I'm back from a flour and premix packer who stacks paper sacks by hand and has two people off with bad backs. They want a hand-guided, air-balanced manipulator arm on a column, with a vacuum gripper for one sack at a time. Three similar enquiries are on my desk. I expect 60 machines a year, each made to order for one customer.

- **Load:** 30 kg sacks, slightly porous, with an uneven top face of 600 x 400 mm. The grip must hold twice the sack's weight. The rate is two sacks a minute over two shifts.
- **Working area:** pallets stand all round the column and the operator keeps walking the same way. The gripper must work from 0.9 to 2.0 m from the column's axis, on sack tops from 250 to 1,500 mm above the floor.
- **Feel:** no more than 60 N at the grips to guide it, and no more than 0.7 m/s up or down.
- **Site:** the hall is rented, so nothing may be drilled into the floor. The base may cover 1.2 x 1.2 m. The ceiling is at 4.2 m. The machine comes in on a 1,000 kg stacker truck.
- **Supplies:** compressed air at 7 bar, but only 120 l/min of free air to spare. Electricity is 400 V three-phase, with 1.5 kW for motors.
- **Surroundings:** indoors, with fine dust everywhere.
- **Safety:** if air or power fails, the arm stays where it is and the operator is warned while the sack still holds. EN 14238 applies.
- **Money:** they'll pay about €20,000, so our works cost has to stay under €11,000.

The designer's answer:

**What the arm has to carry**

The sack weighs 294 N, so the grip must hold 589 N. I estimate 15 kg for the tool, 22 kg for the forearm, 23 kg for the elbow head and 38 kg for the links. At full stretch these and the sack tilt the column with about 2.2 kN·m. That moment sizes the column, the slew bearing and the base.

**A parallelogram rather than a mast**

A carriage on a mast would lift straight. But tool and sack at 2.0 m load it with 45 kg x 9.81 x 2.0 m = 0.88 kN·m. With rollers 300 mm apart that is 2.9 kN on each pair, and 1 % rolling drag costs 59 N. This uses up nearly all of the hand force before the arm's own weight counts.

Two 1,400 mm links, pinned 200 mm apart, keep the elbow upright and turn on ball bearings. The lower pins are 2,360 mm above the floor. With the links level, the gripper's hem is at 785 mm, near the middle of the working heights. From 30° down to 41° up, it travels from 85 to 1,703 mm.

A single rigid arm would sweep only one circle. An upright elbow axis 245 mm beyond the links, with a forearm reaching 920 mm, fills the ring between 0.9 and 2.0 m. It swings 165° each way.

**Balancing two weights with one cylinder**

The price rules out a servo lift with its drive and safety controls. A spring balances only one weight. A pneumatic cylinder can have two pressures, one for the empty arm and one for the loaded arm.

It pulls down on the upper link's tail, 360 mm behind the pivot. A 100 mm bore with a 25 mm rod gives 736 N per bar. The sack adds 294 N x 1.4 m = 412 N·m, or 1.6 bar. I expect 3.7 bar empty and 5.3 bar loaded, which is 1,405 N·m. An 80 mm bore would give only 950 N·m at 5.8 bar, the pressure at which the arm parks itself.

The tail pin sits 18 mm above the link's axis. The cylinder's lever, divided by the cosine of the link's angle, then stays between 353 and 365 mm. One pressure therefore suits the whole lift within 2 %, or 20 N at the tool. The lift uses 417 mm of the 440 mm stroke, so the end cushions act before the polyurethane stops.

The upper link is 100 x 60 x 4 mm box tube in S355. Counting the boss hole as open, 1,405 N·m over 27,500 mm³ is 51 MPa.

**Gripping a porous sack**

An ejector that draws 3 l for each litre fed would need 1,100 l/min to match a 200 m³/h blower. The site has 120. A 1.5 kW side-channel blower uses the mains instead, behind a cartridge filter for the dust.

At 90 mbar, 589 N needs 0.065 m². A round cup would be 289 mm across, and a skirt flaring 60 mm each side makes that 409 mm, wider than the sack. An oval cup of 396 x 196 mm has 0.073 m² inside and holds 656 N. Its rubber hem measures 516 x 316 mm.

A diaphragm valve selects the loaded balance at 130 mbar, when the cup holds 950 N. It senses at the forearm's foot, ahead of hose and filter. Two levers by the grips open two vents. I estimate that one open vent leaves 59 mbar, or 430 N, so it takes both to let go. Under 100 mbar the valve returns to the empty balance, so one lever makes the sack sink, with 294 N unbalanced. The 430 N also misses the 589 N asked, so the vents must be smaller: one open vent must leave at least 81 mbar, yet under 100 so that the sack still sinks.

**Turning without end**

Air and mains pass through a rotary union with slip ring and up a hollow spindle. Two 65 mm taper roller bearings, 172 mm over their back faces, take the tilt: 2.2 kN·m / 0.172 m = 13 kN each. The elbow has 40 mm taper bearings over 189 mm. There the forearm's 0.5 kN·m of tilt makes 2.7 kN.

The column is 152.4 x 4 mm tube. At the hand slot for the mains plug about 47,000 mm³ of section modulus is left, giving 47 MPa. The slot is upright and narrow because this stress reverses as the arm slews. Neither this figure nor the link's 51 MPa counts notches and welds, so the fatigue life of both has to be worked out before release.

**Holding still when supplies fail**

Slew, elbow and tool move by hand. Spring-applied calipers park the first two: 2 x 0.35 x 1,500 N gives 157 N·m at the slew disc's 150 mm radius and 103 N·m at the elbow's 98 mm. A floor 1° out of level asks 38 N·m of the slew. A 5 kN rod lock holds the lift with 1,800 N·m against 1,405.

Low air, a power cut or the emergency stop vents the same pilot line, so all three close. If the power fails, a non-return valve keeps filter and hose as a vacuum reserve while a buzzer sounds.

The buzzer sounds from its own capacitor when it loses its feed. On the electrics alone it would stay silent when the air fails. So its feed runs through a pressure switch on the service unit, which opens under 6 bar, before the arm parks itself at 5.8.

**Standing on a rented floor**

The 600 mm foot alone would let the machine fall over. I bolt it to a 1,000 x 1,000 x 60 mm steel plate of 462 kg. Plate, column and head weigh at least 600 kg, and at 0.5 m from the edge they resist with 300 kg·m. Arm and sack tip with about 160 kg·m.

**Sixty a year: cut, saw, weld, then bore**

Castings would need patterns for a few dozen pieces a year. The cost limit points to laser-cut plate, sawn tube and turned bosses. Welding moves things, so the bearing seats in neck and links are bored, and the main pin holes reamed, afterwards. A sliding bush at each main pivot takes up the welded width. The slew spindle is screwed on, so no weld touches its ground seats.

The forearm is five mitred 70 x 70 x 3 mm tubes, welded airtight, and serves as the suction duct. Only the skirt needs a mould. Cylinder, blower, filter, valves, calipers and bearings are bought.

**Hoses that follow the joints**

A 58 mm suction hose runs over the upper link in two clamps and loops across the elbow to the forearm. Four pilot tubes share a 14 mm conduit to the buttons. Most valves sit in one cabinet, and electrics in an IP65 box with a clear lid.

The cabinet's bare door would leave a 2 mm gap for the dust, so sponge rubber on its rim closes it. The folded corners are welded shut. Once the tubes are in, soft putty fills the conduit's mouth and the 15 mm grommets, as some tubes are only 4 mm thick. Lowering the arm at 0.6 m/s blows about 7 l/s of exhaust into the cabinet. A filter glued into the door lets it out.

**Assembly and service**

The slew bearing is set on the bench and lowered onto the column with the head. Links, elbow, cylinder, forearm and gripper follow, then cabinet, blower and filter. Most hoses, air tubes and cables come last, before the two pressures are set and the machine is proof-loaded. Hatches reach the mains plug and the cable glands. The filter lid opens by latches.

**Check against the brief**

- Twice the sack's weight: met by calculation with both vents shut, 656 N at 90 mbar against 589 N. Missed with one open, 430 N. Leakage through real sacks is to be tested.
- Sack face: the hem of 516 x 316 mm fits within 600 x 400 mm. Whether it seals on the uneven top is to be tested, and the skirt reshaped if it doesn't.
- Heights: met, 85 to 1,703 mm.
- Working radius: met. The outer limit is 2.22 m at the top of the lift and 2.38 m at the bottom. The inner limit is at worst 0.79 m, with the links level.
- Endless turning: met, the slew has no stop, and air and mains cross it in the rotary union.
- 60 N and 0.7 m/s: 60 N is missed when the cup is pulled off a sack. The rest is to be tested. The throttles are set for 0.6 m/s.
- Base and ceiling: met, 1.0 m square and about 3.7 m over the raised hose.
- No drilling: met. Stability is to be tested.
- 1,000 kg: to be weighed. The plate is 462 kg, and I estimate 250 to 360 kg for the rest.
- Air: two full lifts per sack take about 34 l, or 68 l/min. Regulator bleed is to be tested.
- Electricity: met, one 1.5 kW motor.
- Two sacks a minute over two shifts: to be tested.
- Failure: the arm holds by calculation, and the buzzer warns when either air or power fails. How long the sack holds without power is to be tested.
- Dust: filter, electrical box and valve cabinet are closed, and the valves' exhaust leaves the cabinet through its own filter. To be tested. The relief valve sits behind the cartridge, so at 200 mbar it draws hall dust into the blower: it needs an inlet filter. Flour dust can explode: the buyer must name the dust zone, and blower, filter and electrics must suit it.
- EN 14238: to be assessed.
- €11,000: not costed. Hand guidance, bought units and cut-and-welded steel serve it.

Some weak spots remain. A porous sack drops soon after the blower stops. That can hurt the operator, so a tank must enlarge the vacuum reserve until there is time to step clear; the leakage test sets its size. A leak of 10 l/s takes the 55 l in filter and hose from 130 mbar to 40, which just carries the sack, in half a second. Each further second needs 110 l more, so whether the tank fits the head must be checked. Only two weights are balanced, so a 25 kg sack leaves 49 N upward. With both vents open, about 19 mbar over the hem's 0.146 m² still holds 278 N, so a lighter sack must be peeled off, and pulling the cup straight off any sack takes 278 N. Smaller vents leave more than 19 mbar, so both levers together must also shut off the suction, to leave under 4 mbar, or 60 N. With the arm raised and folded fully in, the ring handle can touch the cabinet up to 12° before the elbow's stop. That can crush fingers, so the cabinet must move out of reach; where to has to be worked out.

Not yet in the model:

- Holding up its release: vacuum tank, cabinet's place, suction shut-off, smaller vents, relief valve's filter, fatigue sums and dust zone.

design.py (build123d, millimetres) builds the pieces and their assembly, and ends with product, the parts list, where each made piece names the folder of its shop programs. Its other words: bodies: what moves as one, the first standing still; joins: how the copies of a body hold; joints: a tree, each at 0 in the pose drawn; stops: copies that meet at the end of a range; loops: pins that close a linkage; cables: drawn only; order: each copy with the way it comes from, and how far; show: about six seconds of the product at work; carries: the load of its use; yearly: how many are made in a year; spec: the ratings, loads, sizes and flows of such a product; drives: what moves each axis; tools: tool points with their payload. Part 1 of 5:

FILE: design.py
"""Air-balanced column manipulator for 30 kg sacks, with an electric blower and one suction head."""
from math import atan2, cos, degrees, hypot, radians, sin, tan

from build123d import *


# ---- Pose
SLEW, LIFT, ELBOW, TOOL_TURN = -41, 2, -57, 86
LIFT_DOWN, LIFT_UP, ELBOW_SWING = -30, 41, 165  # 1620 of lift, 330 degrees at the elbow

# ---- Threads: diameter, pitch
G_1_1_2 = (47.8, 2.309)  # ISO 228 G1 1/2
G_1_2 = (20.955, 1.814)  # ISO 228 G1/2
G_3_8 = (16.662, 1.337)  # ISO 228 G3/8
PITCH = {4: 0.7, 5: 0.8, 6: 1, 8: 1.25, 10: 1.5, 12: 1.75, 20: 2.5}
CLEAR = {4: 4.5, 5: 5.5, 6: 6.6, 8: 9, 10: 11, 12: 13.5, 20: 22}
WASHER = {5: (5.3, 10, 1), 6: (6.4, 12, 1.6), 8: (8.4, 16, 1.6), 10: (10.5, 20, 2), 12: (13, 24, 2.5), 20: (21, 37, 3)}
FINE, NIPPLE_PITCH = 1.5, 1
FIT = {100: 0.04, 68: 0.03, 58: 0.01, 52: 0.02, 45: 0.01, 23: 0.02}  # interference of a bearing's ring, by its seat's diameter
CONE_PLAY = 0.015  # g6: a taper cone turns with its load, so it slides on its spindle and the nut can set it
PANEL_THREAD, PORT_THREAD = 22, 16
GROMMET_HOLE, GROMMET_BORE = 20, 15

# ---- Base and column
PLATE, PLATE_T, PLATE_CORNER = 1000, 60, 95
FOOT, FOOT_T, FOOT_HOLE, ANCHOR_SQUARE = 600, 30, 135, 500
FOOT_TOP = PLATE_T + FOOT_T
COLUMN_D, COLUMN_WALL, COLUMN_L = 152.4, 4, 870
COLUMN_R = COLUMN_D / 2
COLUMN_TOP = FOOT_TOP + COLUMN_L
INLET_Z, INLET_WAY, INLET_HOLE = 900, -30, 20
TORQUE_PIN_Z, HAND_HOLE_Z, POWER_Z = 850, 755, 660  # on the column's back
HATCH_D, HATCH_H, HATCH_ARC, HATCH_SCREWS = 80, 142, 80, 126
HAND_SLOT = (110, 56)  # upright and narrow, for a flat hand: the column bends to and fro as the arm slews
BRACE_T, BRACE_OUT, BRACE_IN, BRACE_HIGH, BRACE_LOW = 6, 315, 215, 520, 300
FLANGE_D, FLANGE_T, FLANGE_PCD, FLANGE_BOLTS = 240, 12, 200, 6
NECK_D, NECK_L = 133, 162
NECK_Z = COLUMN_TOP + 2 * FLANGE_T
DISC_Z = NECK_Z + NECK_L
DISC_T, SLEW_DISC_D, SLEW_DISC_PCD, DISC_SCREWS = 6, 340, 118, 6

# ---- Slew bearing in the neck, depths under the brake disc
SLEW_BEARING, SLEW_SEAL, SLEW_SHIELD, SLEW_NUT = (65, 100, 23), (75, 100, 10), (65, 99, 0.5), (65, 85, 16, 2)
SLEW_UPPER, SLEW_LOWER, SLEW_END, SLEW_BORE = 7, 179, 200, 25  # the cones' back faces, and the spindle's end
NECK_BORE, NECK_TAP, DISC_PILOT, NECK_SPIGOT = 88, 16, (106, 5), (120, 22)
GREASE_ROOM, GREASE_AT = (42, 112, 144), 93  # from, diameter, to
SPINDLE_FLANGE_D, SPINDLE_FLANGE_AT, SPINDLE_RECESS, SPINDLE_PCD, SPINDLE_SCREWS, SPINDLE_SINK = 148, -16, 2, 120, 8, (18, 11)
UNION_THREAD, UNION_DEPTH = 39, 16
UNION_D, UNION_CORE, UNION_H, UNION_COLLAR = 80, 34, 100, 26
TORQUE_SLOT, TORQUE_SLOT_DEPTH = (14, 8.2), 16  # the torque screw holds the union against turning only, and leaves its height free
SOCKET, PLUG = (23, 1, 14), (27, 45, 10)  # M23 round connector: thread, pitch and length; diameter, length and thread engaged

# ---- Turning head
BRACKET_Z, BRACKET_T, BRACKET_ROOT, BRACKET_TIP, BRACKET_END, BRACKET_RING = 1192, 25, 120, 104, 405, (168, 70)
FIXTURE_HOLES = ((-110, 0), (-280, 0))  # the head is screwed down by them for milling
HEAD_TUBE_Z, FORK_Z, FORK_BASE_T = BRACKET_Z + BRACKET_T, 2062, 15
HEAD_TUBE_L = FORK_Z - FORK_BASE_T - HEAD_TUBE_Z
AIR_OUT_Z, MAINS_OUT_Z, HATCH_Z = 1800, 1975, 1780
FORK_BASE, FORK_BASE_R, FORK_HOLE = (170, 205), 55, 114
COVER_D, COVER_FLATS, COVER_T, COVER_PCD, COVER_TAP = 150, 124, 2, 130, 10
LOWER_Z, LINK_GAP = 2360, 200
UPPER_Z = LOWER_Z + LINK_GAP
UPRIGHT_W, UPRIGHT_T, FORK_IN, EAR_R = 100, 12, 72, 32
WEB_T, WEB_H, WEB_GAP = 4, 200, 5
STOP_BAR, STOP_SCREWS, STOP_TAP = (50, 25), 28, 18
STOP_BAR_L = 2 * FORK_IN - 0.6  # it slips into the welded, painted fork
DOWN_STOP_AT, UP_STOP_AT, BUFFER, THIN_NUT_T = 150, -225, (50, 25, 33), 5
STRIKER, FRAME_EARTH = (60, 50, 8), (30, 16)
CYLINDER_X, CYLINDER_Z, LUG_W, LUG_T, LUG_IN = -360, 1275, 70, 10, 30
RAIL, RAIL_WALL, RAIL_R, RAIL_L, RAIL_HOLES = 40, 3, 5, 360, 300
RAIL_FACE = COLUMN_R + RAIL
RAIL_LOW, RAIL_MID, RAIL_TOP = 1420, 1610, 1870
BOX_RAIL, BOX_RAIL_L, BOX_SCREWS = 20, 264, (240, 350)
POST_X, SHELF_Z, SHELF_T, SHELF_D, SHELF_PCD = -115, 2249, 6, 170, 130
SHELF_RIB = (250, 95)

# ---- Disc calipers: x runs outward from the disc's rim, z up from its middle
CALIPER_IN, CALIPER_OUT, CALIPER_W, CALIPER_DOWN, CALIPER_UP = 56, 36, 76, 28, 84
CALIPER_SCREW_X, CALIPER_SCREWS, PAD_X, PAD_D, PAD_GAP, PISTON_D = 24, 48, -20, 34, 0.5, 63
BRAKE_SPRING = 1500  # N: 160 N m at the slew and 100 N m at the elbow, with a friction of 0.35
CALIPER_PLATE_T = 10

# ---- Parallelogram
LINK_L, LINK_W, LINK_R, LINK_END = 1400, 60, 6, 45
UPPER_WALL, LOWER_WALL = 4, 3  # the upper link bears the cylinder and most of the forearm's twist
UPPER_H, LOWER_H, TAIL_CUT, TAIL_MITRE = 100, 80, -313, 50
TAIL_RISE = 18  # of the cylinder's pin over the link's axis: one pressure then balances the whole lift within 2 %
TAIL_PLATE_R, TAIL_PLATE_L, TAIL_PLATE_H = 34, 160, 76
PIVOT_BEARING, PIVOT_RACE, BOSS_D, BOSS_BORE = (25, 52, 20.6), 34, 65, 45
SLEEVE_D, SLEEVE_LAND, SPACER_T, SPACER_COLLAR, SPACER_SPIGOT, PIVOT_HOLE, BUSH_PROUD = 31, 16, 5, (40, 3.5), 5.5, 32, 1
PIN_D, SMALL_PIN_D, PIN_THREAD_DEPTH, END_WASHER_D, END_WASHER_T = 25, 20, 27, 38, 4
PIN_FIT, SPIGOT_FIT = PIN_D - 0.02, PIVOT_HOLE - 0.04
CHEEK_IN, CHEEK_T = 45, 6
ROOT_BOSS_L, TIP_BOSS_L = 2 * (FORK_IN - SPACER_T), 2 * (CHEEK_IN - SPACER_T)
TIE_X, TIE_W, TIE_T, TIE_IN, TIE_BAR = 260, 60, 6, 71, (18, -320)
TIE_BOSS_D, TIE_BOSS_L, BUSH = 34, 138, (20, 23, 30, 20, 1.5)
HOSE_D, HOSE_BORE, CLAMP_FOOT, POST_D, POST_STUD = 58, 50, 46, 16, 10
TAIL_CLAMP, ARM_CLAMP = (-355, 160), (1105, 116)
CONDUIT_D, EYE_W, EYE_WALL, EYE_R, EYE_L = 14, 20, 2, 4, 12  # eyes of square tube sit flat for welding
LINK_EYES, LINK_EYE_Y = (760, 1250), 18

# ---- Lift cylinder, ISO 15552, heights from its foot pin
BORE, STROKE, ROD_D, PISTON_T, CAP, CAP_T, CAP_Z = 100, 440, 25, 40, 114, 40, 65
BARREL_TOP = CAP_Z + 2 * CAP_T + STROKE + PISTON_T
ROD_LOCK_L, FUSE_L = 110, 44
ROD_L = 948  # the lift takes the middle 417 of the stroke, so both end cushions brake it before a buffer is met
ROD_EYE_L, ROD_EYE_W, ROD_EYE_D, ROD_THREAD_L = 77, 25, 50, 40

# ---- Elbow head: x forward and z up from the lower link's pin
ELBOW_X, CHEEK_BACK, CHEEK_FRONT, CHEEK_LOW, CHEEK_HIGH, CHEEK_PEAK = 245, -38, 316, -55, 141, 270
CHEEK_LOBE, CHEEK_KNEE, CHEEK_BLEND, JIG_HOLE, JIG_AT = 75, 162, 55, 8, (56, 24)
DECK_T, DECK_FROM, FLOOR_FROM = 8, 192, 30
FOREARM_DROP = 191
# Elbow bearing, heights from the top of the forearm
ELBOW_BEARING, ELBOW_SEAL, ELBOW_NUT = (40, 68, 19), (50, 68, 8), (40, 58, 12, 1.5)
ELBOW_STUB, ELBOW_LOW, ELBOW_HIGH, ELBOW_TOP = 76, 52, 222, 260
BARREL_D, BARREL_BORE, BARREL_FROM, BARREL_TO, BARREL_PCD, BARREL_TAP = 89, 60, 41, 350, 78.5, 12
ELBOW_DISC_D, CAP_PLATE_T, CAP_SCREWS = 236, 4, 3
SADDLE_T, SADDLE_W, SADDLE_FRONT = 10, 76, 215
SWING_STOP_R, SWING_POST, SWING_LUG, SWING_BUFFER = 187, (40, 25), 45, (40, 25, 10)
SWING_LUG_TOP = FOREARM_DROP + CHEEK_LOW - DECK_T
SWING_STOP_Z = SWING_LUG_TOP - SWING_LUG / 2 - 2

# ---- Forearm: its centre line, outward and down from the top of the tube at the elbow axis
ARM, ARM_WALL, ARM_R, ARM_TAIL, ARM_CAP_T = 70, 3, 5, 55, 6
ARM_KNEE, ARM_MID, ARM_REACH, ARM_MID_FOOT, ARM_FOOT, ARM_SLOPES = 415, 605, 920, -616, -880, (45, 32)
ARM_LINE = [
    (-ARM_TAIL, -ARM / 2), (ARM_KNEE, -ARM / 2),
    (ARM_MID, -ARM / 2 - (ARM_MID - ARM_KNEE) * tan(radians(ARM_SLOPES[0]))), (ARM_MID, ARM_MID_FOOT),
    (ARM_REACH, ARM_MID_FOOT - (ARM_REACH - ARM_MID) * tan(radians(ARM_SLOPES[1]))), (ARM_REACH, ARM_FOOT)]
ARM_DIPS = (0, ARM_SLOPES[0], 90, ARM_SLOPES[1], 90)
SPIGOT_X, SPIGOT_H, DUCT_D, CUFF_Z, CUFF_L = 365, 84, 42, 34, 56
ARM_EYES = ((0, 250), (1, 130), (2, 60), (2, 320), (3, 90))  # tube, and distance along it
BUTTON_BOX, BUTTON_WALL, BUTTON_H, BUTTON_AT, BUTTON_SHIFT = (100, 50), 4, 74, (890, -848), 28
SIDE_BUTTON_Z, TOP_BUTTON_X, CONDUIT_IN = 54, -2, (-34, -9)
SENSE_UP, GAUGE_AT, GAUGE_D, GAUGE_THREAD = 18, 190, 40, (10, 1)  # the tap over the forearm's foot, the gauge along its upright tube

# ---- Swivel, heights from the forearm's foot
NIPPLE_D, NIPPLE_T, NIPPLE_THREAD, NIPPLE_L = 66, 10, 62, 18
SWIVEL_D, SWIVEL_TOP, SWIVEL_L, SWIVEL_LIP = 70, -ARM_CAP_T - NIPPLE_T, 80, 53
SWIVEL_BEARING, SWIVEL_SEAL, SWIVEL_LOW, SWIVEL_SPACER = (45, 58, 7), (48, 62, 8), -82, 18
SWIVEL_HIGH = SWIVEL_LOW + SWIVEL_BEARING[2] + SWIVEL_SPACER
SET_SCREW_Z, LOCK_SCREW_Z = SWIVEL_HIGH - SWIVEL_SPACER / 2, SWIVEL_TOP - 10
PASSAGE, STEM_D, COLLAR_D, COLLAR_TOP, COLLAR_L = 37, 50, 90, -99, 30
RING_GROOVE, RING_T, RING_W, RING_LUG, RING_LAND = 42.5, 1.75, 4.7, 6.7, 4  # DIN 471 45
SWIVEL_RACE, SHIM_D, SHIM_T = 51.5, 50, 3
BALL_Z, BALL_BEARING, BALL_TILT = -253, (45, 68, 32, 25, 60), 6
CUP_Z = -288
BELLOWS_D, BELLOWS_ROOT, BELLOWS_WALL, BELLOWS_CUFF, BELLOWS_RIBS = 138, 116, 3, 26, 3

# ---- Suction head, heights from the top of the cup
HUB_D, HUB_T, HUB_BODY, HUB_BODY_H, HUB_H, HUB_LIP, HUB_PCD, HUB_SCREWS = 158, 10, 124, 38, 65, 56.5, 146, 6  # the lip's bore ends the tilt
GASKET_D, GASKET_BORE, GASKET_T, GASKET_SEAT, THROAT_D = 106, 76, 2, 1.6, 62
CUP_L, CUP_W, CUP_R, CUP_WALL, CUP_H, TOP_T, TOP_LIP = 396, 196, 55, 2, 145, 5, 5
HANDLE_L, HANDLE_W, HANDLE_D, HANDLE_WALL, SEAM_GAP = 616, 250, 22, 2, 0.2
TONGUE_W, TAB_W, TAB_X = 34, 50, 110
GRIP_X, GRIP_POST, GRIP_D, GRIP_Z, GRIP_L = 250, (20, 2, 174), 25, 47, 132
VENT_X, VENT_D, FLAP_D, FLAP_T, FLAP_PAD_T = 116, 28, 44, 3, 3
LEVER_X, LEVER_Z, LEVER_T, LEVER_W, LEVER_UP, LEVER_SWING, LEVER_LEAN = 192, 20, 10, 16, 40, 16, 6
LEVER_ROD, LEVER_LUG, LEVER_PIN_D, LEVER_PLAY = (10, 102), (26, 5), 6, 0.5
SKIRT_T, SKIRT_TOP, SKIRT_KNEE, SKIRT_HEM, SKIRT_FLARE = 3, -107, -144, -216, 38
SKIRT_SCREW_Z, SKIRT_SCREWS_X = -134, (-132, -45, 45, 132)
NET_T, NET_R, NET_Z, NET_LIP, NET_LIP_L, NET_SLOT, NET_PITCH, NET_COUNT = 3, 3, -119, 26, 282, (46, 9), (17, 56), (19, 3)

# ---- Pneumatic cabinet: x along the arm, y up, z out from its back
CABINET, CABINET_DEEP, CABINET_Z, SHEET_T, BEND_R, CORNER_GAP = (380, 500), 160, 1640, 1.5, 1.5, 0.2
DOOR_DEEP, DOOR_GAP, LOCK_X, HINGE_D, HINGE_L, HINGE_Y = 18, 2, 130, 10, 30, 170
HINGE_PIN_D, HINGE_PLAY, HINGE_CLIP, LEVER_CLIP = 6, 0.3, (4, 9, 0.7), (5, 11, 0.7)  # DIN 6799: groove, outside, thickness
DOOR_FACE = CABINET_DEEP + DOOR_GAP + DOOR_DEEP
LOCK_L, CAM_T, CAM_L, CATCH, CATCH_PLAY = 24, 4, 48, (17, 30, 3), 0.4
RATING_PLATE, RATING_AT = (190, 140, 1), (-12, 118)
CABINET_BOLTS = [(x, z - CABINET_Z) for x in (-RAIL_HOLES / 2, RAIL_HOLES / 2) for z in (RAIL_LOW, RAIL_TOP)]
CABINET_AIR_IN = (0, AIR_OUT_Z - CABINET_Z)
CABINET_TOP_HOLES, CABINET_FLOOR_HOLE = ((-150, 85), (-90, 85), (-50, 85), (-15, 85)), (-60, 60)
BACK_PLATE, BACK_PLATE_T, STANDOFF = (340, 484), 5, 6
VALVE_FOOT_T, VALVE_EAR = 4, 9
VALVES = {  # place, size and ports
    "service unit": ((100, 150), (96, 50, 52), ((-34, 0), (34, 0))),
    "tank": ((-104, -70), (96, 270, 116), ((0, 80), (0, -80))),
    "manifold": ((45, 40), (130, 24, 30), tuple((x, 0) for x in range(-55, 56, 22))),
    "empty regulator": ((10, -45), (56, 50, 50), ((-17, 14), (17, -14))),
    "load regulator": ((110, -45), (56, 50, 50), ((-17, 14), (17, -14))),
    "selector": ((60, -125), (84, 28, 34), ((-30, 0), (-10, 0), (10, 0), (30, 0))),
    "booster": ((5, -190), (60, 56, 56), ((-20, 16), (-20, -16), (20, 16), (20, -16))),
    "inlet throttle": ((-5, -91), (44, 20, 24), ((-13, 0), (13, 0))),
    "exhaust throttle": ((110, -91), (44, 20, 24), ((-13, 0), (13, 0))),
    "diaphragm": ((102, -192), (60, 60, 30), ((-18, 0), (0, 16), (18, 0))),
    "threshold": ((25, 100), (44, 32, 34), ((13, 0), (-13, 0))),
    "solenoid": ((-95, 100), (84, 28, 34), ((32, 0), (-32, 0), (-14, 0), (8, 0))),
    "lock valve": ((-100, 150), (84, 28, 34), ((-30, 0), (-10, 0), (10, 0), (30, 0))),
    "delay": ((-85, 195), (44, 32, 34), ((-13, 0), (13, 0)))}
PORT_D, PORT_H = 13, 10
AIR_SWITCH = (-34, 37, 50)  # the mouth of the pressure switch's cable, from the service unit
EXIT_FILTER, EXIT_HOLE, EXIT_AT = (106, 6, 15), 92, (60, -150)  # in the cabinet's door: width, thickness before it and depth behind its face

# ---- Pump panel: x along the arm, y up, z out from its back
BOX, BOX_DEEP, LID_DEEP, BOX_WALL, BOX_AT = (300, 420), 125, 40, 3, (-52, 2330)
LID_SCREWS, BOX_BOSSES, BOX_BOSS_H = (276, 396), (220, 280), 10
PANEL_PLATE, PANEL_PLATE_T, DIN_RAIL, DIN_RAIL_Y, DIN_SCREWS = (250, 304), 2, (35, 7.5, 230), (85, -110), 210  # EN 60715 rail
EARTH_AT, LUG_SHEET, LUG_REACH, LUG_H = (100, -60), 0.8, 11, 10
ISOLATOR_Y, ISOLATOR_D, ISOLATOR_PLATE, ISOLATOR_SCREWS, START_Y = -72, 44, 66, 52, 50
BOX_GLANDS, BOX_GLAND_Z, SOUNDER_X = (-10, 60, 93, 25), 65, -90
DEVICES = {"breaker": (-76, (45, 90, 72)), "contactor": (-28, (45, 78, 80)), "thermostat": (26, (53, 90, 60)), "transformer": (79, (45, 90, 64))}
DEVICE_POLES, TERMINALS, TERMINAL_POLES = {"breaker": 3, "contactor": 5, "thermostat": 4, "transformer": 2}, (150, 48, 42), 15

# ---- Blower and filter
BLOWER_X, BLOWER_Z, BLOWER_FOOT = -80, 1305, 204
CASING_D, CASING_H, MOTOR_D, FIN_D, COWL_D, COWL_Z, COWL_H = 370, 145, 164, 190, 280, 322, 168
SILENCER_D, SILENCER_AT, SILENCER_TOP, TERMINAL_BOX = 84, (95, -148), 305, (142, 90, 170, 260)
IMPELLER_D, IMPELLER_Z, ROTOR_D, SHAFT_D = 320, 70, 80, 24
FILTER_AT, FILTER_D, FILTER_H, FILTER_BEAD, LID_D, LID_H = (-85, 300), 280, 530, 280, 298, 28
FILTER_Z, LATCH_WAY = SHELF_Z + SHELF_T, 100
OUTLET_Z, OUTLET_WAY, OUTLET_R, PIPE_WAY, PIPE_SPAN = 85, -32, 205, 250, 232
FITTING_D, FITTING_BEAD, FITTING_REACH, PIPE_BORE, PIPE_THREAD_L, TAIL_HEX = 60, 67, 50, 41, 16, 14
RISER_L, CHECK_D, CHECK_L, CUFF_RIBS = 127, 66, 120, (24, 8, 4)  # ribs: from, pitch, count
LID_TOP = FILTER_H + LID_H + 14
PIPE_Z = LID_TOP + RISER_L - 2 * PIPE_THREAD_L + FITTING_REACH


# ---- Frames
def swung(x, z, angle):
    """A point of a link that is raised by the angle, from the link's root pin."""
    a = radians(angle)
    return x * cos(a) - z * sin(a), x * sin(a) + z * cos(a)


def stop_bar_place(at, depth, angle, pivot_z):
    """The middle of a stop bar whose buffer meets a link's underside at that angle."""
    x, z = swung(at, -depth / 2 - STRIKER[2] - BUFFER[1] - STOP_BAR[1] / 2, angle)
    return x, pivot_z + z, angle


STOP_BARS = (stop_bar_place(DOWN_STOP_AT, LOWER_H, LIFT_DOWN, LOWER_Z), stop_bar_place(UP_STOP_AT, UPPER_H, LIFT_UP, UPPER_Z))
TAIL_X, TAIL_Z = swung(CYLINDER_X, TAIL_RISE, LIFT)
CYLINDER_SPAN = hypot(TAIL_X - CYLINDER_X, UPPER_Z + TAIL_Z - CYLINDER_Z)

WORLD = Location()
NEAR, FAR, OVER = Rot(90, 0, 0), Rot(-90, 0, 0), Rot(180, 0, 0)
FORWARD, BACKWARD = Rot(0, 90, 0), Rot(0, -90, 0)
SIDES = (NEAR, FAR)
HEAD = Rot(0, 0, SLEW)
SLEW_AXIS = HEAD * Pos(0, 0, DISC_Z)
NECK, SPINDLE = Pos(0, 0, DISC_Z) * OVER, SLEW_AXIS * OVER
UNION, UNION_BODY = SPINDLE * Pos(0, 0, SLEW_END), NECK * Pos(0, 0, SLEW_END)
AIR_INLET, COLUMN_BACK = Rot(0, 0, INLET_WAY) * Pos(0, 0, INLET_Z) * FORWARD, Rot(0, 0, -90)
HATCHES = (HEAD * Pos(0, 0, HATCH_Z), COLUMN_BACK * Pos(0, 0, HAND_HOLE_Z))
UPPER = HEAD * Pos(0, 0, UPPER_Z) * Rot(0, -LIFT, 0)
LOWER = HEAD * Pos(0, 0, LOWER_Z) * Rot(0, -LIFT, 0)
LINKS = (UPPER, LOWER)
TIE = UPPER * Pos(TIE_X, 0, 0) * Rot(0, LIFT, 0)
KNUCKLE = LOWER * Pos(LINK_L, 0, 0) * Rot(0, LIFT, 0)
ELBOW_AXIS = KNUCKLE * Pos(ELBOW_X, 0, -FOREARM_DROP)
FOREARM = ELBOW_AXIS * Rot(0, 0, ELBOW)
ARM_TUBES = [FOREARM * Pos(x, 0, z) * Rot(0, dip, 0) for (x, z), dip in zip(ARM_LINE, ARM_DIPS)]
BUTTONS = FOREARM * Pos(BUTTON_AT[0], ARM / 2 + BUTTON_BOX[1] / 2, BUTTON_AT[1])
SWIVEL = FOREARM * Pos(ARM_REACH, 0, ARM_FOOT)
TOOL = SWIVEL * Rot(0, 0, TOOL_TURN)
CUP = TOOL * Pos(0, 0, CUP_Z)
CUP_ENDS = (CUP, CUP * Rot(0, 0, 180))
LEVERS = [end * Pos(LEVER_X, 0, LEVER_Z) for end in CUP_ENDS]
CYLINDER = HEAD * Pos(CYLINDER_X, 0, CYLINDER_Z) * Rot(0, degrees(atan2(TAIL_X - CYLINDER_X, UPPER_Z + TAIL_Z - CYLINDER_Z)), 0)
ROD_END = CYLINDER * Pos(0, 0, CYLINDER_SPAN)
STOPS = [HEAD * Pos(x, 0, z) * Rot(0, -angle, 0) for x, z, angle in STOP_BARS]
CALIPERS = (SLEW_AXIS * Rot(0, 0, 90) * Pos(SLEW_DISC_D / 2, 0, DISC_T / 2),
            FOREARM * Rot(0, 0, 180) * Pos(ELBOW_DISC_D / 2, 0, BARREL_FROM - DISC_T / 2))
CAB = HEAD * Pos(0, -RAIL_FACE, CABINET_Z) * NEAR
VALVE_PLANE = CAB * Pos(0, 0, SHEET_T + STANDOFF + BACK_PLATE_T)
DOOR = CAB * Pos(0, 0, DOOR_FACE)
HINGES = [CAB * Pos(-CABINET[0] / 2 - HINGE_D / 2, y, CABINET_DEEP + DOOR_GAP / 2) * FAR for y in (-HINGE_Y, HINGE_Y)]
PANEL = HEAD * Pos(BOX_AT[0], -FORK_IN - UPRIGHT_T - BOX_RAIL, BOX_AT[1]) * NEAR
DIN_RAILS = [PANEL * Pos(0, y, BOX_BOSS_H + PANEL_PLATE_T) for y in DIN_RAIL_Y]
LID = PANEL * Pos(0, 0, BOX_DEEP + LID_DEEP)
BLOWER = HEAD * Pos(BLOWER_X, RAIL_FACE + BLOWER_FOOT, BLOWER_Z)
BLOWER_IN = BLOWER * Pos(*SILENCER_AT, SILENCER_TOP)
CHECK_VALVE = BLOWER_IN * Pos(0, 0, RISER_L - 2 * PIPE_THREAD_L)
FILTER = HEAD * Pos(*FILTER_AT, FILTER_Z)
PIPE = FILTER * Pos(0, 0, PIPE_Z) * Rot(0, 0, PIPE_WAY)
TEE = FILTER * Rot(0, 0, OUTLET_WAY) * Pos(OUTLET_R, 0, OUTLET_Z)
HOSE_TAILS = (PIPE * Pos(PIPE_SPAN, 0, -FITTING_REACH) * OVER, TEE * Pos(0, 0, -FITTING_REACH) * OVER, CHECK_VALVE * Pos(0, 0, CHECK_L))
CUFFS = [*(tail * Pos(0, 0, TAIL_HEX) for tail in HOSE_TAILS), FOREARM * Pos(SPIGOT_X, 0, CUFF_Z)]
ROOT_PIVOTS, TIP_PIVOTS = LINKS, [link * Pos(LINK_L, 0, 0) for link in LINKS]
TIE_PIVOTS = [TIE, TIE * Pos(0, 0, -LINK_GAP), TIE * Pos(TIE_BAR[0], 0, TIE_BAR[1])]
CYLINDER_PIVOTS = (HEAD * Pos(CYLINDER_X, 0, CYLINDER_Z), UPPER * Pos(CYLINDER_X, 0, TAIL_RISE))
SKIRT_SCREWS = [*(Pos(x, 0, SKIRT_SCREW_Z) * side * Pos(0, 0, CUP_W / 2) for side in SIDES for x in SKIRT_SCREWS_X),
                *(Pos(0, 0, SKIRT_SCREW_Z) * way * Pos(0, 0, CUP_L / 2) for way in (FORWARD, BACKWARD))]

LOW = (Align.CENTER, Align.CENTER, Align.MIN)
CUT = Mode.SUBTRACT


# ---- Sketches and features that many pieces share
def journal(d):
    return d + FIT[d]


def seat_for(d):
    return d - FIT[d]


def cone_seat(d):
    return d - CONE_PLAY


def circle_of(pcd, count, start=0):
    return [(pcd / 2 * cos(radians(start + 360 * k / count)), pcd / 2 * sin(radians(start + 360 * k / count))) for k in range(count)]


def corners(x, y):
    return [(i * x / 2, j * y / 2) for i in (-1, 1) for j in (-1, 1)]


def polygon(points, plane=Plane.XY):
    with BuildSketch(plane) as sketch:
        with BuildLine():
            Polyline(*points, close=True)
        make_face()
    return sketch.sketch


def lathe_section(outside, inside=None, edge=0.5):
    """Half the section of a turned piece. Each side is z, diameter, z, diameter ... z from the bottom up; every edge that stands out is chamfered, but not a groove's."""
    def side(run, sign):
        z, d = run[::2], run[1::2]
        groove = [0 < k < len(d) - 1 and sign * d[k] < min(sign * d[k - 1], sign * d[k + 1]) for k in range(len(d))]
        points = []
        for k, size in enumerate(d):
            for end, other, way in ((z[k], k - 1, 1), (z[k + 1], k + 1, -1)):
                step = sign * (size - d[other]) / 2 if 0 <= other < len(d) else 9
                if size and step > 0 and not (0 <= other < len(d) and groove[other]):
                    c = min(edge, step / 2 if step > 0.6 else step)
                    points += [(size / 2 - sign * c, end), (size / 2, end + way * c)][::way]
                else:
                    points.append((size / 2, end))
        return [p for p, q in zip(points, [None, *points]) if q is None or hypot(p[0] - q[0], p[1] - q[1]) > 1e-6]
    return polygon(side(outside, 1) + side(inside or (outside[0], 0, outside[-1]), -1)[::-1], Plane.XZ)


def box_section(w, h, wall, r, plane=Plane.YZ):
    with BuildSketch(plane) as sketch:
        RectangleRounded(w, h, r)
        RectangleRounded(w - 2 * wall, h - 2 * wall, r - wall, mode=CUT)
    return sketch.sketch


def ring_section(outside, inside, z=0):
    with BuildSketch(Plane.XY.offset(z)) as sketch:
        Circle(outside / 2)
        Circle(inside / 2, mode=CUT)
    return sketch.sketch


def hexagon(flats, z=0):
    with BuildSketch(Plane.XY.offset(z)) as sketch:
        RegularPolygon(flats / 2, 6, major_radius=False)
    return sketch.sketch


def channel_section(width, height, t, plane, r=BEND_R):
    """A sheet with both edges folded up."""
    with BuildSketch(plane) as sketch:
        with Locations((0, height)):
            RectangleRounded(width, 2 * height, r + t)
            RectangleRounded(width - 2 * t, 2 * (height - t), r, mode=CUT)
            Rectangle(2 * width, 2 * height, align=(Align.CENTER, Align.MIN), mode=CUT)
    return sketch.sketch


def pad(x0, x1, y0, y1, z0, z1, mode=Mode.ADD):
    with Locations((x0, y0, z0)):
        Box(x1 - x0, y1 - y0, z1 - z0, align=Align.MIN, mode=mode)


def boss(d, z0, z1, at=((0, 0),), on=WORLD, mode=Mode.ADD):
    with Locations(*[on * Pos(x, y, z0) for x, y in at]):
        Cylinder(d / 2, z1 - z0, align=LOW, mode=mode)


def hole(d, z0, z1, at=((0, 0),), on=WORLD):
    boss(d, z0, z1, at, on, CUT)


def tapped(d, depth, at=((0, 0),), on=WORLD):
    """Blind tapped holes that go down from z = 0 of a face: the thread, then the tap drill's run-out and point."""
    core, deep = (d - PITCH[d]) / 2, depth + 3 * PITCH[d]
    shape = Solid.revolve(polygon([(0, 0), (d / 2, 0), (d / 2, -depth), (core, -depth), (core, -deep), (0, -deep - core * tan(radians(31)))], Plane.XZ).face(), 360, Axis.Z)
    with Locations(*[on * Pos(x, y, 0) for x, y in at]):
        add(shape, mode=CUT)


def fold_pan(size, deep):
    """A tray folded from one sheet; its walls meet corner to corner."""
    flat = [v / 2 - BEND_R - SHEET_T for v in size]
    extrude(channel_section(size[0], deep, SHEET_T, Plane.XZ), flat[1], both=True)
    extrude(channel_section(size[1], deep, SHEET_T, Plane.YZ), flat[0], both=True)
    x, y, z = size[0] / 2, size[1] / 2, BEND_R + SHEET_T + 1
    for s in (-1, 1):
        pad(*sorted((s * x, s * (x - SHEET_T))), -y + SHEET_T + CORNER_GAP, y - SHEET_T - CORNER_GAP, z, deep)
        pad(-x + SHEET_T + CORNER_GAP, x - SHEET_T - CORNER_GAP, *sorted((s * y, s * (y - SHEET_T))), z, deep)


# ---- Base and column
ANCHORS = corners(ANCHOR_SQUARE, ANCHOR_SQUARE)
FLANGE_HOLES = circle_of(FLANGE_PCD, FLANGE_BOLTS, 0)
SLEW_DISC_HOLES = circle_of(SLEW_DISC_PCD, DISC_SCREWS)
SPINDLE_HOLES = circle_of(SPINDLE_PCD, SPINDLE_SCREWS, 180 / SPINDLE_SCREWS)
HATCH_HOLES = [(s * HATCH_SCREWS / 2, 0) for s in (-1, 1)]


def make_ballast_plate():
    with BuildPart() as part:
        with BuildSketch() as sketch:
            Rectangle(PLATE, PLATE)
            chamfer(sketch.vertices(), PLATE_CORNER)
        extrude(amount=PLATE_T)
        hole(20, 0, PLATE_T, ANCHORS)
    return part.part


def make_foot():
    with BuildPart() as part:
        with BuildSketch():
            RectangleRounded(FOOT, FOOT, 8)
            Circle(FOOT_HOLE / 2, mode=CUT)
        extrude(amount=FOOT_T)
        hole(CLEAR[20], 0, FOOT_T, ANCHORS)
    return part.part


def make_column():
    foot = Pos(0, 0, -FOOT_TOP)
    with BuildPart() as part:
        extrude(ring_section(COLUMN_D, COLUMN_D - 2 * COLUMN_WALL), COLUMN_L)
        hole(INLET_HOLE, 0, COLUMN_D, on=foot * AIR_INLET)
        hole(8, 0, COLUMN_D, on=foot * Pos(0, 0, TORQUE_PIN_Z) * FAR)
        hole(PANEL_THREAD, 0, COLUMN_D, on=foot * Pos(0, 0, POWER_Z) * FAR)
        hatch = foot * HATCHES[1] * BACKWARD
        with BuildSketch(Plane(hatch)):
            SlotOverall(*HAND_SLOT)
        extrude(amount=COLUMN_D, mode=CUT)
        hole(4, 0, COLUMN_D, HATCH_HOLES, hatch)
    return part.part


def make_brace():
    with BuildPart() as part:
        extrude(polygon([(BRACE_IN, 0), (BRACE_OUT, 0), (BRACE_OUT, 6), (COLUMN_R + 4, BRACE_HIGH), (COLUMN_R, BRACE_HIGH), (COLUMN_R, BRACE_LOW)]), BRACE_T, dir=(0, 0, 1))
    return part.part


def make_flange():
    with BuildPart() as part:
        extrude(ring_section(FLANGE_D, NECK_SPIGOT[0] + 0.4), FLANGE_T)
        hole(CLEAR[12], 0, FLANGE_T, FLANGE_HOLES)
    return part.part


def make_neck():
    """The slew bearing's housing, upside down. Its spigot centres both flanges."""
    _, seat, width = SLEW_BEARING
    top, foot = -DISC_PILOT[1], NECK_L + NECK_SPIGOT[1]
    with BuildPart() as part:
        revolve(lathe_section((top, DISC_PILOT[0], 0, NECK_D, NECK_L, NECK_SPIGOT[0], foot),
                              (top, seat_for(seat), SLEW_UPPER + width, NECK_BORE, *GREASE_ROOM, NECK_BORE, SLEW_LOWER - width, seat_for(seat), foot), 0.8), Axis.Z)
        tapped(6, NECK_TAP, SLEW_DISC_HOLES, OVER)
        hole(8, 0, NECK_D, on=Pos(0, 0, GREASE_AT) * NEAR)
    return part.part


SPINDLE_TOP, SLEW_THREAD_AT = DISC_Z - BRACKET_Z - SPINDLE_RECESS, SLEW_LOWER - 1


def make_slew_spindle():
    """One piece with its flange, upside down; it is screwed under the head, and no weld touches it."""
    d, _, width = SLEW_BEARING
    union = SLEW_END - UNION_DEPTH
    with BuildPart() as part:
        revolve(lathe_section(
            (SPINDLE_TOP, SPINDLE_FLANGE_D, SPINDLE_FLANGE_AT, SLEW_SEAL[0], SLEW_UPPER, cone_seat(d), SLEW_UPPER + width + 2, d - 1, SLEW_LOWER - width - 2, cone_seat(d),
             SLEW_THREAD_AT - 4, d - 3, SLEW_THREAD_AT, d, SLEW_END),
            (SPINDLE_TOP, SLEW_BORE, union - 8, UNION_THREAD + 1, union - 4, UNION_THREAD, SLEW_END), 1), Axis.Z)
        hole(CLEAR[10], SPINDLE_TOP, SPINDLE_FLANGE_AT, SPINDLE_HOLES)
        hole(SPINDLE_SINK[0], SPINDLE_FLANGE_AT - SPINDLE_SINK[1], SPINDLE_FLANGE_AT, SPINDLE_HOLES)
    return part.part


def make_slew_disc():
    with BuildPart() as part:
        extrude(ring_section(SLEW_DISC_D, DISC_PILOT[0] + 0.4), DISC_T)
        hole(CLEAR[6], 0, DISC_T, SLEW_DISC_HOLES)
    return part.part


# ---- Turning head
COVER_HOLES = circle_of(COVER_PCD, 2)
SHELF_HOLES = circle_of(SHELF_PCD, 4, 45)
BOX_RAIL_HOLES = (-BOX_SCREWS[0] / 2, BOX_SCREWS[0] / 2)
STOP_HOLES = [(x + dx, z + dz - FORK_Z) for x, z, angle in STOP_BARS for dx, dz in (swung(s * STOP_SCREWS / 2, 0, angle) for s in (-1, 1))]
FORK_BORES = [(0, LOWER_Z - FORK_Z), (0, UPPER_Z - FORK_Z)]
CALIPER_HOLES = [(CALIPER_SCREW_X, s * CALIPER_SCREWS / 2) for s in (-1, 1)]


def make_head_tube():
    with BuildPart() as part:
        extrude(ring_section(COLUMN_D, COLUMN_D - 2 * COLUMN_WALL), HEAD_TUBE_L)
        for z in (AIR_OUT_Z, MAINS_OUT_Z):
            hole(PORT_THREAD, 0, COLUMN_D, on=Pos(0, 0, z - HEAD_TUBE_Z) * NEAR)
        hatch = Pos(0, 0, HATCH_Z - HEAD_TUBE_Z) * BACKWARD
        hole(HATCH_D, 0, COLUMN_D, on=hatch)
        hole(4, 0, COLUMN_D, HATCH_HOLES, hatch)
    return part.part


def make_hatch():
    with BuildPart() as part:
        with BuildSketch(Plane.XZ.rotated((0, 0, 180 - HATCH_ARC / 2))):
            with Locations((COLUMN_R + COVER_T / 2, 0)):
                Rectangle(COVER_T, HATCH_H)
        revolve(axis=Axis.Z, revolution_arc=HATCH_ARC)
        hole(CLEAR[4], 0, COLUMN_D, HATCH_HOLES, BACKWARD)
    return part.part


def make_fork_base():
    with BuildPart() as part:
        with BuildSketch():
            RectangleRounded(*FORK_BASE, FORK_BASE_R)
            Circle(FORK_HOLE / 2, mode=CUT)
        extrude(amount=FORK_BASE_T)
        tapped(5, COVER_TAP, COVER_HOLES, Pos(0, 0, FORK_BASE_T))
    return part.part


def make_fork_cover():
    with BuildPart() as part:
        with BuildSketch():
            Circle(COVER_D / 2)
            Rectangle(2 * COVER_D, COVER_FLATS, mode=Mode.INTERSECT)
        extrude(amount=COVER_T)
        hole(CLEAR[5], 0, COVER_T, COVER_HOLES)
    return part.part


def make_upright():
    with BuildPart() as part:
        with BuildSketch():
            Rectangle(UPRIGHT_W, UPPER_Z - FORK_Z, align=(Align.CENTER, Align.MIN))
            with Locations(FORK_BORES[1]):
                Circle(UPRIGHT_W / 2)
            for x, z, _ in STOP_BARS:  # ears for the stop bars
                with Locations((x / 2, z - FORK_Z)):
                    SlotCenterToCenter(abs(x), 2 * EAR_R)
        extrude(amount=UPRIGHT_T)
        hole(PIVOT_HOLE, 0, UPRIGHT_T, FORK_BORES)
        hole(CLEAR[8], 0, UPRIGHT_T, STOP_HOLES)
        hole(5, 0, UPRIGHT_T, [FRAME_EARTH])
    return part.part


def make_fork_web():
    """Closes the fork's front under the lower link; the cover slides in beneath it."""
    with BuildPart() as part:
        Box(WEB_H, 2 * FORK_IN, WEB_T, align=LOW)
    return part.part


def make_stop_bar():
    with BuildPart() as part:
        Box(STOP_BAR[0], STOP_BAR_L, STOP_BAR[1])
        hole(10, -STOP_BAR[1], STOP_BAR[1])
        for side in SIDES:
            tapped(8, STOP_TAP, [(-STOP_SCREWS / 2, 0), (STOP_SCREWS / 2, 0)], side * Pos(0, 0, STOP_BAR_L / 2))
    return part.part


def make_cylinder_bracket():
    """It is the head's foot plate too: the recess under its ring centres the spindle."""
    with BuildPart() as part:
        with BuildSketch():
            add(polygon([(0, -BRACKET_ROOT / 2), (0, BRACKET_ROOT / 2), (-BRACKET_END, BRACKET_TIP / 2), (-BRACKET_END, -BRACKET_TIP / 2)]))
            Circle(BRACKET_RING[0] / 2)
            Circle(BRACKET_RING[1] / 2, mode=CUT)
        extrude(amount=BRACKET_T)
        hole(SPINDLE_FLANGE_D + 0.1, 0, SPINDLE_RECESS)
        hole(10, 0, BRACKET_T, SPINDLE_HOLES)
        hole(CLEAR[6], 0, BRACKET_T, FIXTURE_HOLES)
    return part.part


def make_cylinder_lug():
    with BuildPart() as part:
        with BuildSketch():
            Rectangle(LUG_W, CYLINDER_Z - BRACKET_Z - BRACKET_T, align=(Align.CENTER, Align.MAX))
            Circle(LUG_W / 2)
        extrude(amount=LUG_T)
        hole(SMALL_PIN_D, 0, LUG_T)
    return part.part


def make_caliper_bracket():
    with BuildPart() as part:
        pad(COLUMN_R - 9 - SLEW_DISC_D / 2, CALIPER_OUT, -CALIPER_W / 2, CALIPER_W / 2, 0, CALIPER_PLATE_T)
        hole(COLUMN_D + 0.4, 0, CALIPER_PLATE_T, [(-SLEW_DISC_D / 2, 0)])
        hole(CLEAR[8], 0, CALIPER_PLATE_T, CALIPER_HOLES)
    return part.part


def make_rail():
    with BuildPart() as part:
        extrude(box_section(RAIL, RAIL, RAIL_WALL, RAIL_R), RAIL_L / 2, both=True)
        hole(CLEAR[8], 0, RAIL, [(-RAIL_HOLES / 2, 0), (RAIL_HOLES / 2, 0)])
    return part.part


def make_panel_rail():
    with BuildPart() as part:
        Box(BOX_RAIL_L, BOX_RAIL, BOX_RAIL)
        hole(6, -BOX_RAIL, BOX_RAIL, [(x, 0) for x in BOX_RAIL_HOLES])
    return part.part


POST_L = SHELF_Z - RAIL_TOP - RAIL / 2


def make_filter_post():
    with BuildPart() as part:
        extrude(box_section(RAIL, RAIL, RAIL_WALL, RAIL_R, Plane.XY), POST_L)
        hole(6, 0, RAIL, on=Pos(0, 0, RAIL) * BACKWARD)  # vent
    return part.part


def make_filter_shelf():
    x, y = POST_X - FILTER_AT[0], COLUMN_R - FILTER_AT[1]
    with BuildPart() as part:
        with BuildSketch():
            Circle(SHELF_D / 2)
            with Locations((x, y - 5)):
                RectangleRounded(RAIL + 12, -y, 5, align=(Align.CENTER, Align.MIN))
        extrude(amount=SHELF_T)
        hole(CLEAR[8], 0, SHELF_T, SHELF_HOLES)
    return part.part


def make_shelf_rib():
    length, depth = SHELF_RIB
    with BuildPart() as part:
        extrude(polygon([(0, 0), (0, -depth), (20, -depth), (length, -12), (length, 0)]), SHELF_T, dir=(0, 0, 1))
    return part.part


# ---- Parallelogram
LINK_HOLES = ((0, BOSS_D + 0.2), (TIE_X, TIE_BOSS_D + 0.2), (LINK_L, BOSS_D + 0.2))


def make_upper_link():
    back = TAIL_CUT - UPPER_H
    with BuildPart() as part:
        extrude(box_section(LINK_W, UPPER_H, UPPER_WALL, LINK_R, Plane.YZ.offset(back)), LINK_L + LINK_END - back)
        split(bisect_by=Plane((TAIL_CUT, 0, 0), z_dir=(1, 0, tan(radians(TAIL_MITRE)))))
        for x, d in LINK_HOLES:
            hole(d, -LINK_W, LINK_W, [(x, 0)], NEAR)
    return part.part


def make_lower_link():
    with BuildPart() as part:
        extrude(box_section(LINK_W, LOWER_H, LOWER_WALL, LINK_R, Plane.YZ.offset(-LINK_END)), LINK_L + 2 * LINK_END)
        for x, d in LINK_HOLES:
            hole(d, -LINK_W, LINK_W, [(x, 0)], NEAR)
    return part.part


def make_tail_plate():
    with BuildPart() as part:
        with BuildSketch():
            add(polygon([(0, -TAIL_PLATE_R), (TAIL_PLATE_L, -TAIL_RISE - TAIL_PLATE_H / 2), (TAIL_PLATE_L, -TAIL_RISE + TAIL_PLATE_H / 2), (0, TAIL_PLATE_R)]))
            Circle(TAIL_PLATE_R)
        extrude(amount=LUG_T)
        hole(SMALL_PIN_D, 0, LUG_T)
    return part.part


def make_striker():
    """Spreads a buffer's force over the link's thin wall."""
    with BuildPart() as part:
        Box(*STRIKER, align=LOW)
    return part.part


def bearing_boss(length):
    end, (_, seat, width) = length / 2, PIVOT_BEARING
    with BuildPart() as part:
        revolve(lathe_section((-end, BOSS_D, end), (-end, seat_for(seat), width - end, BOSS_BORE, end - width, seat_for(seat), end)), Axis.Z)
    return part.part


def make_root_boss():
    return bearing_boss(ROOT_BOSS_L)


def make_tip_boss():
    return bearing_boss(TIP_BOSS_L)


def make_tie_boss():
    end, (_, seat, _, length, _) = TIE_BOSS_L / 2, BUSH
    with BuildPart() as part:
        revolve(lathe_section((-end, TIE_BOSS_D, end), (-end, seat_for(seat), length + 2 - end, seat - 2, end - length - 2, seat_for(seat), end), 0.3), Axis.Z)
    return part.part


def sleeve(outside, bore, length):
    with BuildPart() as part:
        revolve(lathe_section((-length / 2, outside, length / 2), (-length / 2, bore, length / 2)), Axis.Z)
    return part.part


def bearing_sleeve(boss_length):
    """Its land keeps it within 0.5 of the boss's axis until the pin goes through."""
    end = boss_length / 2 - PIVOT_BEARING[2]
    with BuildPart() as part:
        revolve(lathe_section((-end, SLEEVE_D, -SLEEVE_LAND / 2, BOSS_BORE - 1, SLEEVE_LAND / 2, SLEEVE_D, end), (-end, PIN_D + 0.2, end)), Axis.Z)
    return part.part


def make_root_sleeve():
    return bearing_sleeve(ROOT_BOSS_L)


def make_tip_sleeve():
    return bearing_sleeve(TIP_BOSS_L)


def make_pivot_spacer():
    """Sits by its spigot in the fork's far plate, and locates the link sideways."""
    with BuildPart() as part:
        revolve(lathe_section((-SPACER_T, SLEEVE_D, -SPACER_COLLAR[1], SPACER_COLLAR[0], 0, SPIGOT_FIT, SPACER_SPIGOT), (-SPACER_T, PIN_D, SPACER_SPIGOT)), Axis.Z)
    return part.part


def pivot_bush(plate):
    """Slides through the fork's near plate up to the bearing, so the welded fork's width needs no fitting."""
    with BuildPart() as part:
        revolve(lathe_section((-SPACER_T, SPIGOT_FIT, plate + BUSH_PROUD), (-SPACER_T, PIN_D, plate + BUSH_PROUD)), Axis.Z)
    return part.part


def make_root_bush():
    return pivot_bush(UPRIGHT_T)


def make_tip_bush():
    return pivot_bush(CHEEK_T)


EYE_SPACER_L = LUG_IN - ROD_EYE_W / 2 - 0.3


def make_eye_spacer():
    return sleeve(SMALL_PIN_D + 7, SMALL_PIN_D + 0.2, EYE_SPACER_L)


def pin(d, length):
    with BuildPart() as part:
        revolve(lathe_section((-length / 2, d, length / 2), edge=1), Axis.Z)
        for end in (WORLD, OVER):
            tapped(10, PIN_THREAD_DEPTH, on=end * Pos(0, 0, length / 2))
    return part.part


ROOT_PIN_L, TIP_PIN_L, CYLINDER_PIN_L = 2 * (FORK_IN + UPRIGHT_T) - 0.6, 2 * (CHEEK_IN + CHEEK_T) - 0.6, 2 * (LUG_IN + LUG_T) + 0.4


def make_root_pin():
    return pin(PIN_FIT, ROOT_PIN_L)


def make_tip_pin():
    return pin(PIN_FIT, TIP_PIN_L)


def make_tie_pin():
    return pin(SMALL_PIN_D - 0.06, 2 * TIE_IN)


def make_cylinder_pin():
    return pin(SMALL_PIN_D - 0.06, CYLINDER_PIN_L)


def make_end_washer():
    with BuildPart() as part:
        extrude(ring_section(END_WASHER_D, CLEAR[10] - 0.5), END_WASHER_T)
    return part.part


TIE_HOLES = [(0, 0), (0, -LINK_GAP), TIE_BAR]


def make_tie_plate():
    with BuildPart() as part:
        with BuildSketch():
            with Locations((0, -LINK_GAP / 2)):
                SlotCenterToCenter(LINK_GAP, TIE_W, rotation=90)
            with Locations((TIE_BAR[0] / 2, (TIE_BAR[1] - LINK_GAP) / 2)):
                SlotCenterToCenter(hypot(TIE_BAR[0], TIE_BAR[1] + LINK_GAP), TIE_W, rotation=degrees(atan2(TIE_BAR[1] + LINK_GAP, TIE_BAR[0])))
        extrude(amount=TIE_T)
        hole(CLEAR[10], 0, TIE_T, TIE_HOLES)
    return part.part


def post_height(clamp):
    return clamp[1] - CLAMP_FOOT - UPPER_H / 2


def hose_post(height):
    with BuildPart() as part:
        revolve(lathe_section((0, POST_D, height, 7.6, height + 3, 10, height + POST_STUD + 1)), Axis.Z)
    return part.part


def make_tail_post():
    return hose_post(post_height(TAIL_CLAMP))


def make_arm_post():
    return hose_post(post_height(ARM_CLAMP))


def make_conduit_eye():
    with BuildPart() as part:
        extrude(box_section(EYE_W, EYE_W, EYE_WALL, EYE_R, Plane.XY), EYE_L / 2, both=True)
    return part.part


# ---- Elbow
CHEEK_BORES = [(0, 0), (0, LINK_GAP)]
BARREL_HOLES, CAP_HOLES = circle_of(BARREL_PCD, DISC_SCREWS, 30), circle_of(BARREL_PCD, CAP_SCREWS)
ELBOW_THREAD_Z = ELBOW_HIGH + ELBOW_BEARING[2] - 1
SADDLE_HOLES = [(-ELBOW_DISC_D / 2 - x, y) for x, y in CALIPER_HOLES]

def make_elbow_cheek():
    with BuildPart() as part:
        with BuildSketch() as sketch:
            add(polygon([(CHEEK_BACK, CHEEK_LOW), (CHEEK_FRONT, CHEEK_LOW), (CHEEK_FRONT, CHEEK_HIGH), (CHEEK_KNEE, CHEEK_HIGH), (CHEEK_LOBE, CHEEK_PEAK), (CHEEK_BACK, CHEEK_PEAK)]))
            fillet(sketch.vertices().sort_by_distance((CHEEK_KNEE, CHEEK_HIGH, 0))[0], CHEEK_BLEND)
            fillet(sketch.vertices().group_by(Axis.Y)[-1], 55)
            fillet(sketch.vertices().group_by(Axis.Y)[0].sort_by(Axis.X)[0], 25)
        extrude(amount=CHEEK_T)
        hole(PIVOT_HOLE, 0, CHEEK_T, CHEEK_BORES)
        hole(JIG_HOLE, 0, CHEEK_T, [(x + JIG_AT[0], z + JIG_AT[1]) for x, z in CHEEK_BORES])
    return part.part


def make_elbow_front():
    with BuildPart() as part:
        Box(CHEEK_HIGH - CHEEK_LOW, 2 * CHEEK_IN, DECK_T, align=LOW)
    return part.part


def elbow_plate(start):
    with BuildPart() as part:
        pad(start - ELBOW_X, CHEEK_FRONT - ELBOW_X, -CHEEK_IN - CHEEK_T, CHEEK_IN + CHEEK_T, 0, DECK_T)
        hole(BARREL_D + 0.4, 0, DECK_T)
    return part.part


def make_elbow_deck():
    return elbow_plate(DECK_FROM)


def make_elbow_floor():
    return elbow_plate(FLOOR_FROM)


def make_elbow_housing():
    _, seat, width = ELBOW_BEARING
    with BuildPart() as part:
        revolve(lathe_section((BARREL_FROM, BARREL_D, BARREL_TO),
                              (BARREL_FROM, seat_for(seat), ELBOW_LOW + width, BARREL_BORE, ELBOW_HIGH, seat_for(seat), ELBOW_HIGH + width + 3, seat_for(seat) + 1, BARREL_TO)), Axis.Z)
        tapped(5, BARREL_TAP, BARREL_HOLES, Pos(0, 0, BARREL_FROM) * OVER)
        tapped(5, BARREL_TAP, CAP_HOLES, Pos(0, 0, BARREL_TO))
    return part.part


def make_elbow_cap():
    with BuildPart() as part:
        boss(BARREL_D + 6, 0, CAP_PLATE_T)
        hole(CLEAR[5], 0, CAP_PLATE_T, CAP_HOLES)
        hole(8, 0, CAP_PLATE_T)
    return part.part


def make_elbow_disc():
    with BuildPart() as part:
        extrude(ring_section(ELBOW_DISC_D, ELBOW_SEAL[0] + 4), DISC_T)
        hole(CLEAR[5], 0, DISC_T, BARREL_HOLES)
    return part.part


def make_elbow_spindle():
    d, _, width = ELBOW_BEARING
    with BuildPart() as part:
        revolve(lathe_section((-ELBOW_STUB, d, SADDLE_T, ELBOW_SEAL[0], ELBOW_LOW, cone_seat(d), ELBOW_LOW + width + 2, d - 1, ELBOW_HIGH - 2, cone_seat(d),
                               ELBOW_THREAD_Z - 3, d - 2.4, ELBOW_THREAD_Z, d, ELBOW_TOP), edge=1), Axis.Z)
    return part.part


def make_elbow_saddle():
    back = ELBOW_DISC_D / 2 + CALIPER_OUT
    with BuildPart() as part:
        with BuildSketch():
            with Locations(((SADDLE_FRONT - back) / 2, 0)):
                RectangleRounded(SADDLE_FRONT + back, SADDLE_W, 8)
        extrude(amount=SADDLE_T)
        hole(ELBOW_BEARING[0] + 0.4, 0, SADDLE_T)
        hole(CLEAR[8], 0, SADDLE_T, SADDLE_HOLES)
    return part.part


SWING_POST_TOP = SWING_STOP_Z + SWING_BUFFER[0] / 2 - 2
SWING_LUG_W = 2 * (SWING_STOP_R * tan(radians(180 - ELBOW_SWING)) - (SWING_POST[1] / 2 + SWING_BUFFER[1]) / cos(radians(180 - ELBOW_SWING)))


def make_saddle_lug():
    """The post that carries the elbow's two buffers, from their axis."""
    with BuildPart() as part:
        pad(-SWING_POST[0] / 2, SWING_POST[0] / 2, -SWING_POST[1] / 2, SWING_POST[1] / 2, SADDLE_T - SWING_STOP_Z, SWING_POST_TOP - SWING_STOP_Z)
        hole(10, -SWING_POST[1], SWING_POST[1], on=NEAR)
    return part.part


def make_swing_lug():
    """A wedge under the elbow head; a buffer meets each flank squarely."""
    half, taper = SWING_LUG / 2, SWING_LUG / 2 * tan(radians(180 - ELBOW_SWING))
    with BuildPart() as part:
        extrude(polygon([(s * half, side * (SWING_LUG_W / 2 + s * taper)) for s, side in ((-1, -1), (1, -1), (1, 1), (-1, 1))]), half, both=True)
    return part.part


# ---- Forearm: five mitred tubes, welded airtight, are the suction duct
def arm_cuts(k):
    """A forearm tube's length on its centre line, and the slope of its two cuts."""
    (x0, z0), (x1, z1) = ARM_LINE[k:k + 2]
    dips = (ARM_DIPS[0], *ARM_DIPS, ARM_DIPS[-1])
    return hypot(x1 - x0, z1 - z0), (dips[k] - dips[k + 1]) / 2, (dips[k + 2] - dips[k + 1]) / 2


def mitred_tube(k):
    length, start, end = arm_cuts(k)
    extrude(box_section(ARM, ARM, ARM_WALL, ARM_R, Plane.YZ.offset(-ARM)), length + 2 * ARM)
    split(bisect_by=Plane((0, 0, 0), z_dir=(1, 0, -tan(radians(start)))))
    split(bisect_by=Plane((length, 0, 0), z_dir=(-1, 0, tan(radians(end)))))


def make_forearm_root():
    with BuildPart() as part:
        mitred_tube(0)
        hole(ELBOW_BEARING[0] + 0.2, -ARM, ARM, [(ARM_TAIL, 0)])
        hole(DUCT_D + 4, 0, ARM, [(ARM_TAIL + SPIGOT_X, 0)])
    return part.part


def make_forearm_knee():
    with BuildPart() as part:
        mitred_tube(1)
    return part.part


def make_forearm_drop():
    with BuildPart() as part:
        mitred_tube(2)
        hole(GAUGE_THREAD[0], -ARM, 0, [(GAUGE_AT, 0)])
    return part.part


def make_forearm_crank():
    with BuildPart() as part:
        mitred_tube(3)
    return part.part


def make_forearm_foot():
    with BuildPart() as part:
        mitred_tube(4)
        hole(5, 0, ARM, on=Pos(arm_cuts(4)[0] - SENSE_UP, 0, 0) * FAR)
    return part.part


def make_forearm_cap():
    with BuildPart() as part:
        with BuildSketch():
            RectangleRounded(ARM, ARM, ARM_R)
        extrude(amount=ARM_CAP_T)
    return part.part


def make_forearm_end():
    with BuildPart() as part:
        with BuildSketch():
            RectangleRounded(ARM, ARM, ARM_R)
            Circle(HOSE_BORE / 2 + 0.2, mode=CUT)
        extrude(amount=ARM_CAP_T)
    return part.part


def make_hose_spigot():
    grooves = [v for z in (SPIGOT_H - 40, SPIGOT_H - 28, SPIGOT_H - 16) for v in (z, HOSE_BORE - 2, z + 4, HOSE_BORE)]
    with BuildPart() as part:
        revolve(lathe_section((-ARM_WALL, DUCT_D + 3.7, 0, HOSE_BORE, *grooves, SPIGOT_H), (-ARM_WALL, DUCT_D - 2, SPIGOT_H)), Axis.Z)
    return part.part


def make_swivel_nipple():
    foot = -NIPPLE_T - NIPPLE_L
    with BuildPart() as part:
        revolve(lathe_section((foot, NIPPLE_THREAD, -NIPPLE_T - 3, NIPPLE_THREAD - 2.4, -NIPPLE_T, NIPPLE_D, 0, HOSE_BORE, ARM_CAP_T + 3), (foot, DUCT_D, ARM_CAP_T + 3)), Axis.Z)
    return part.part
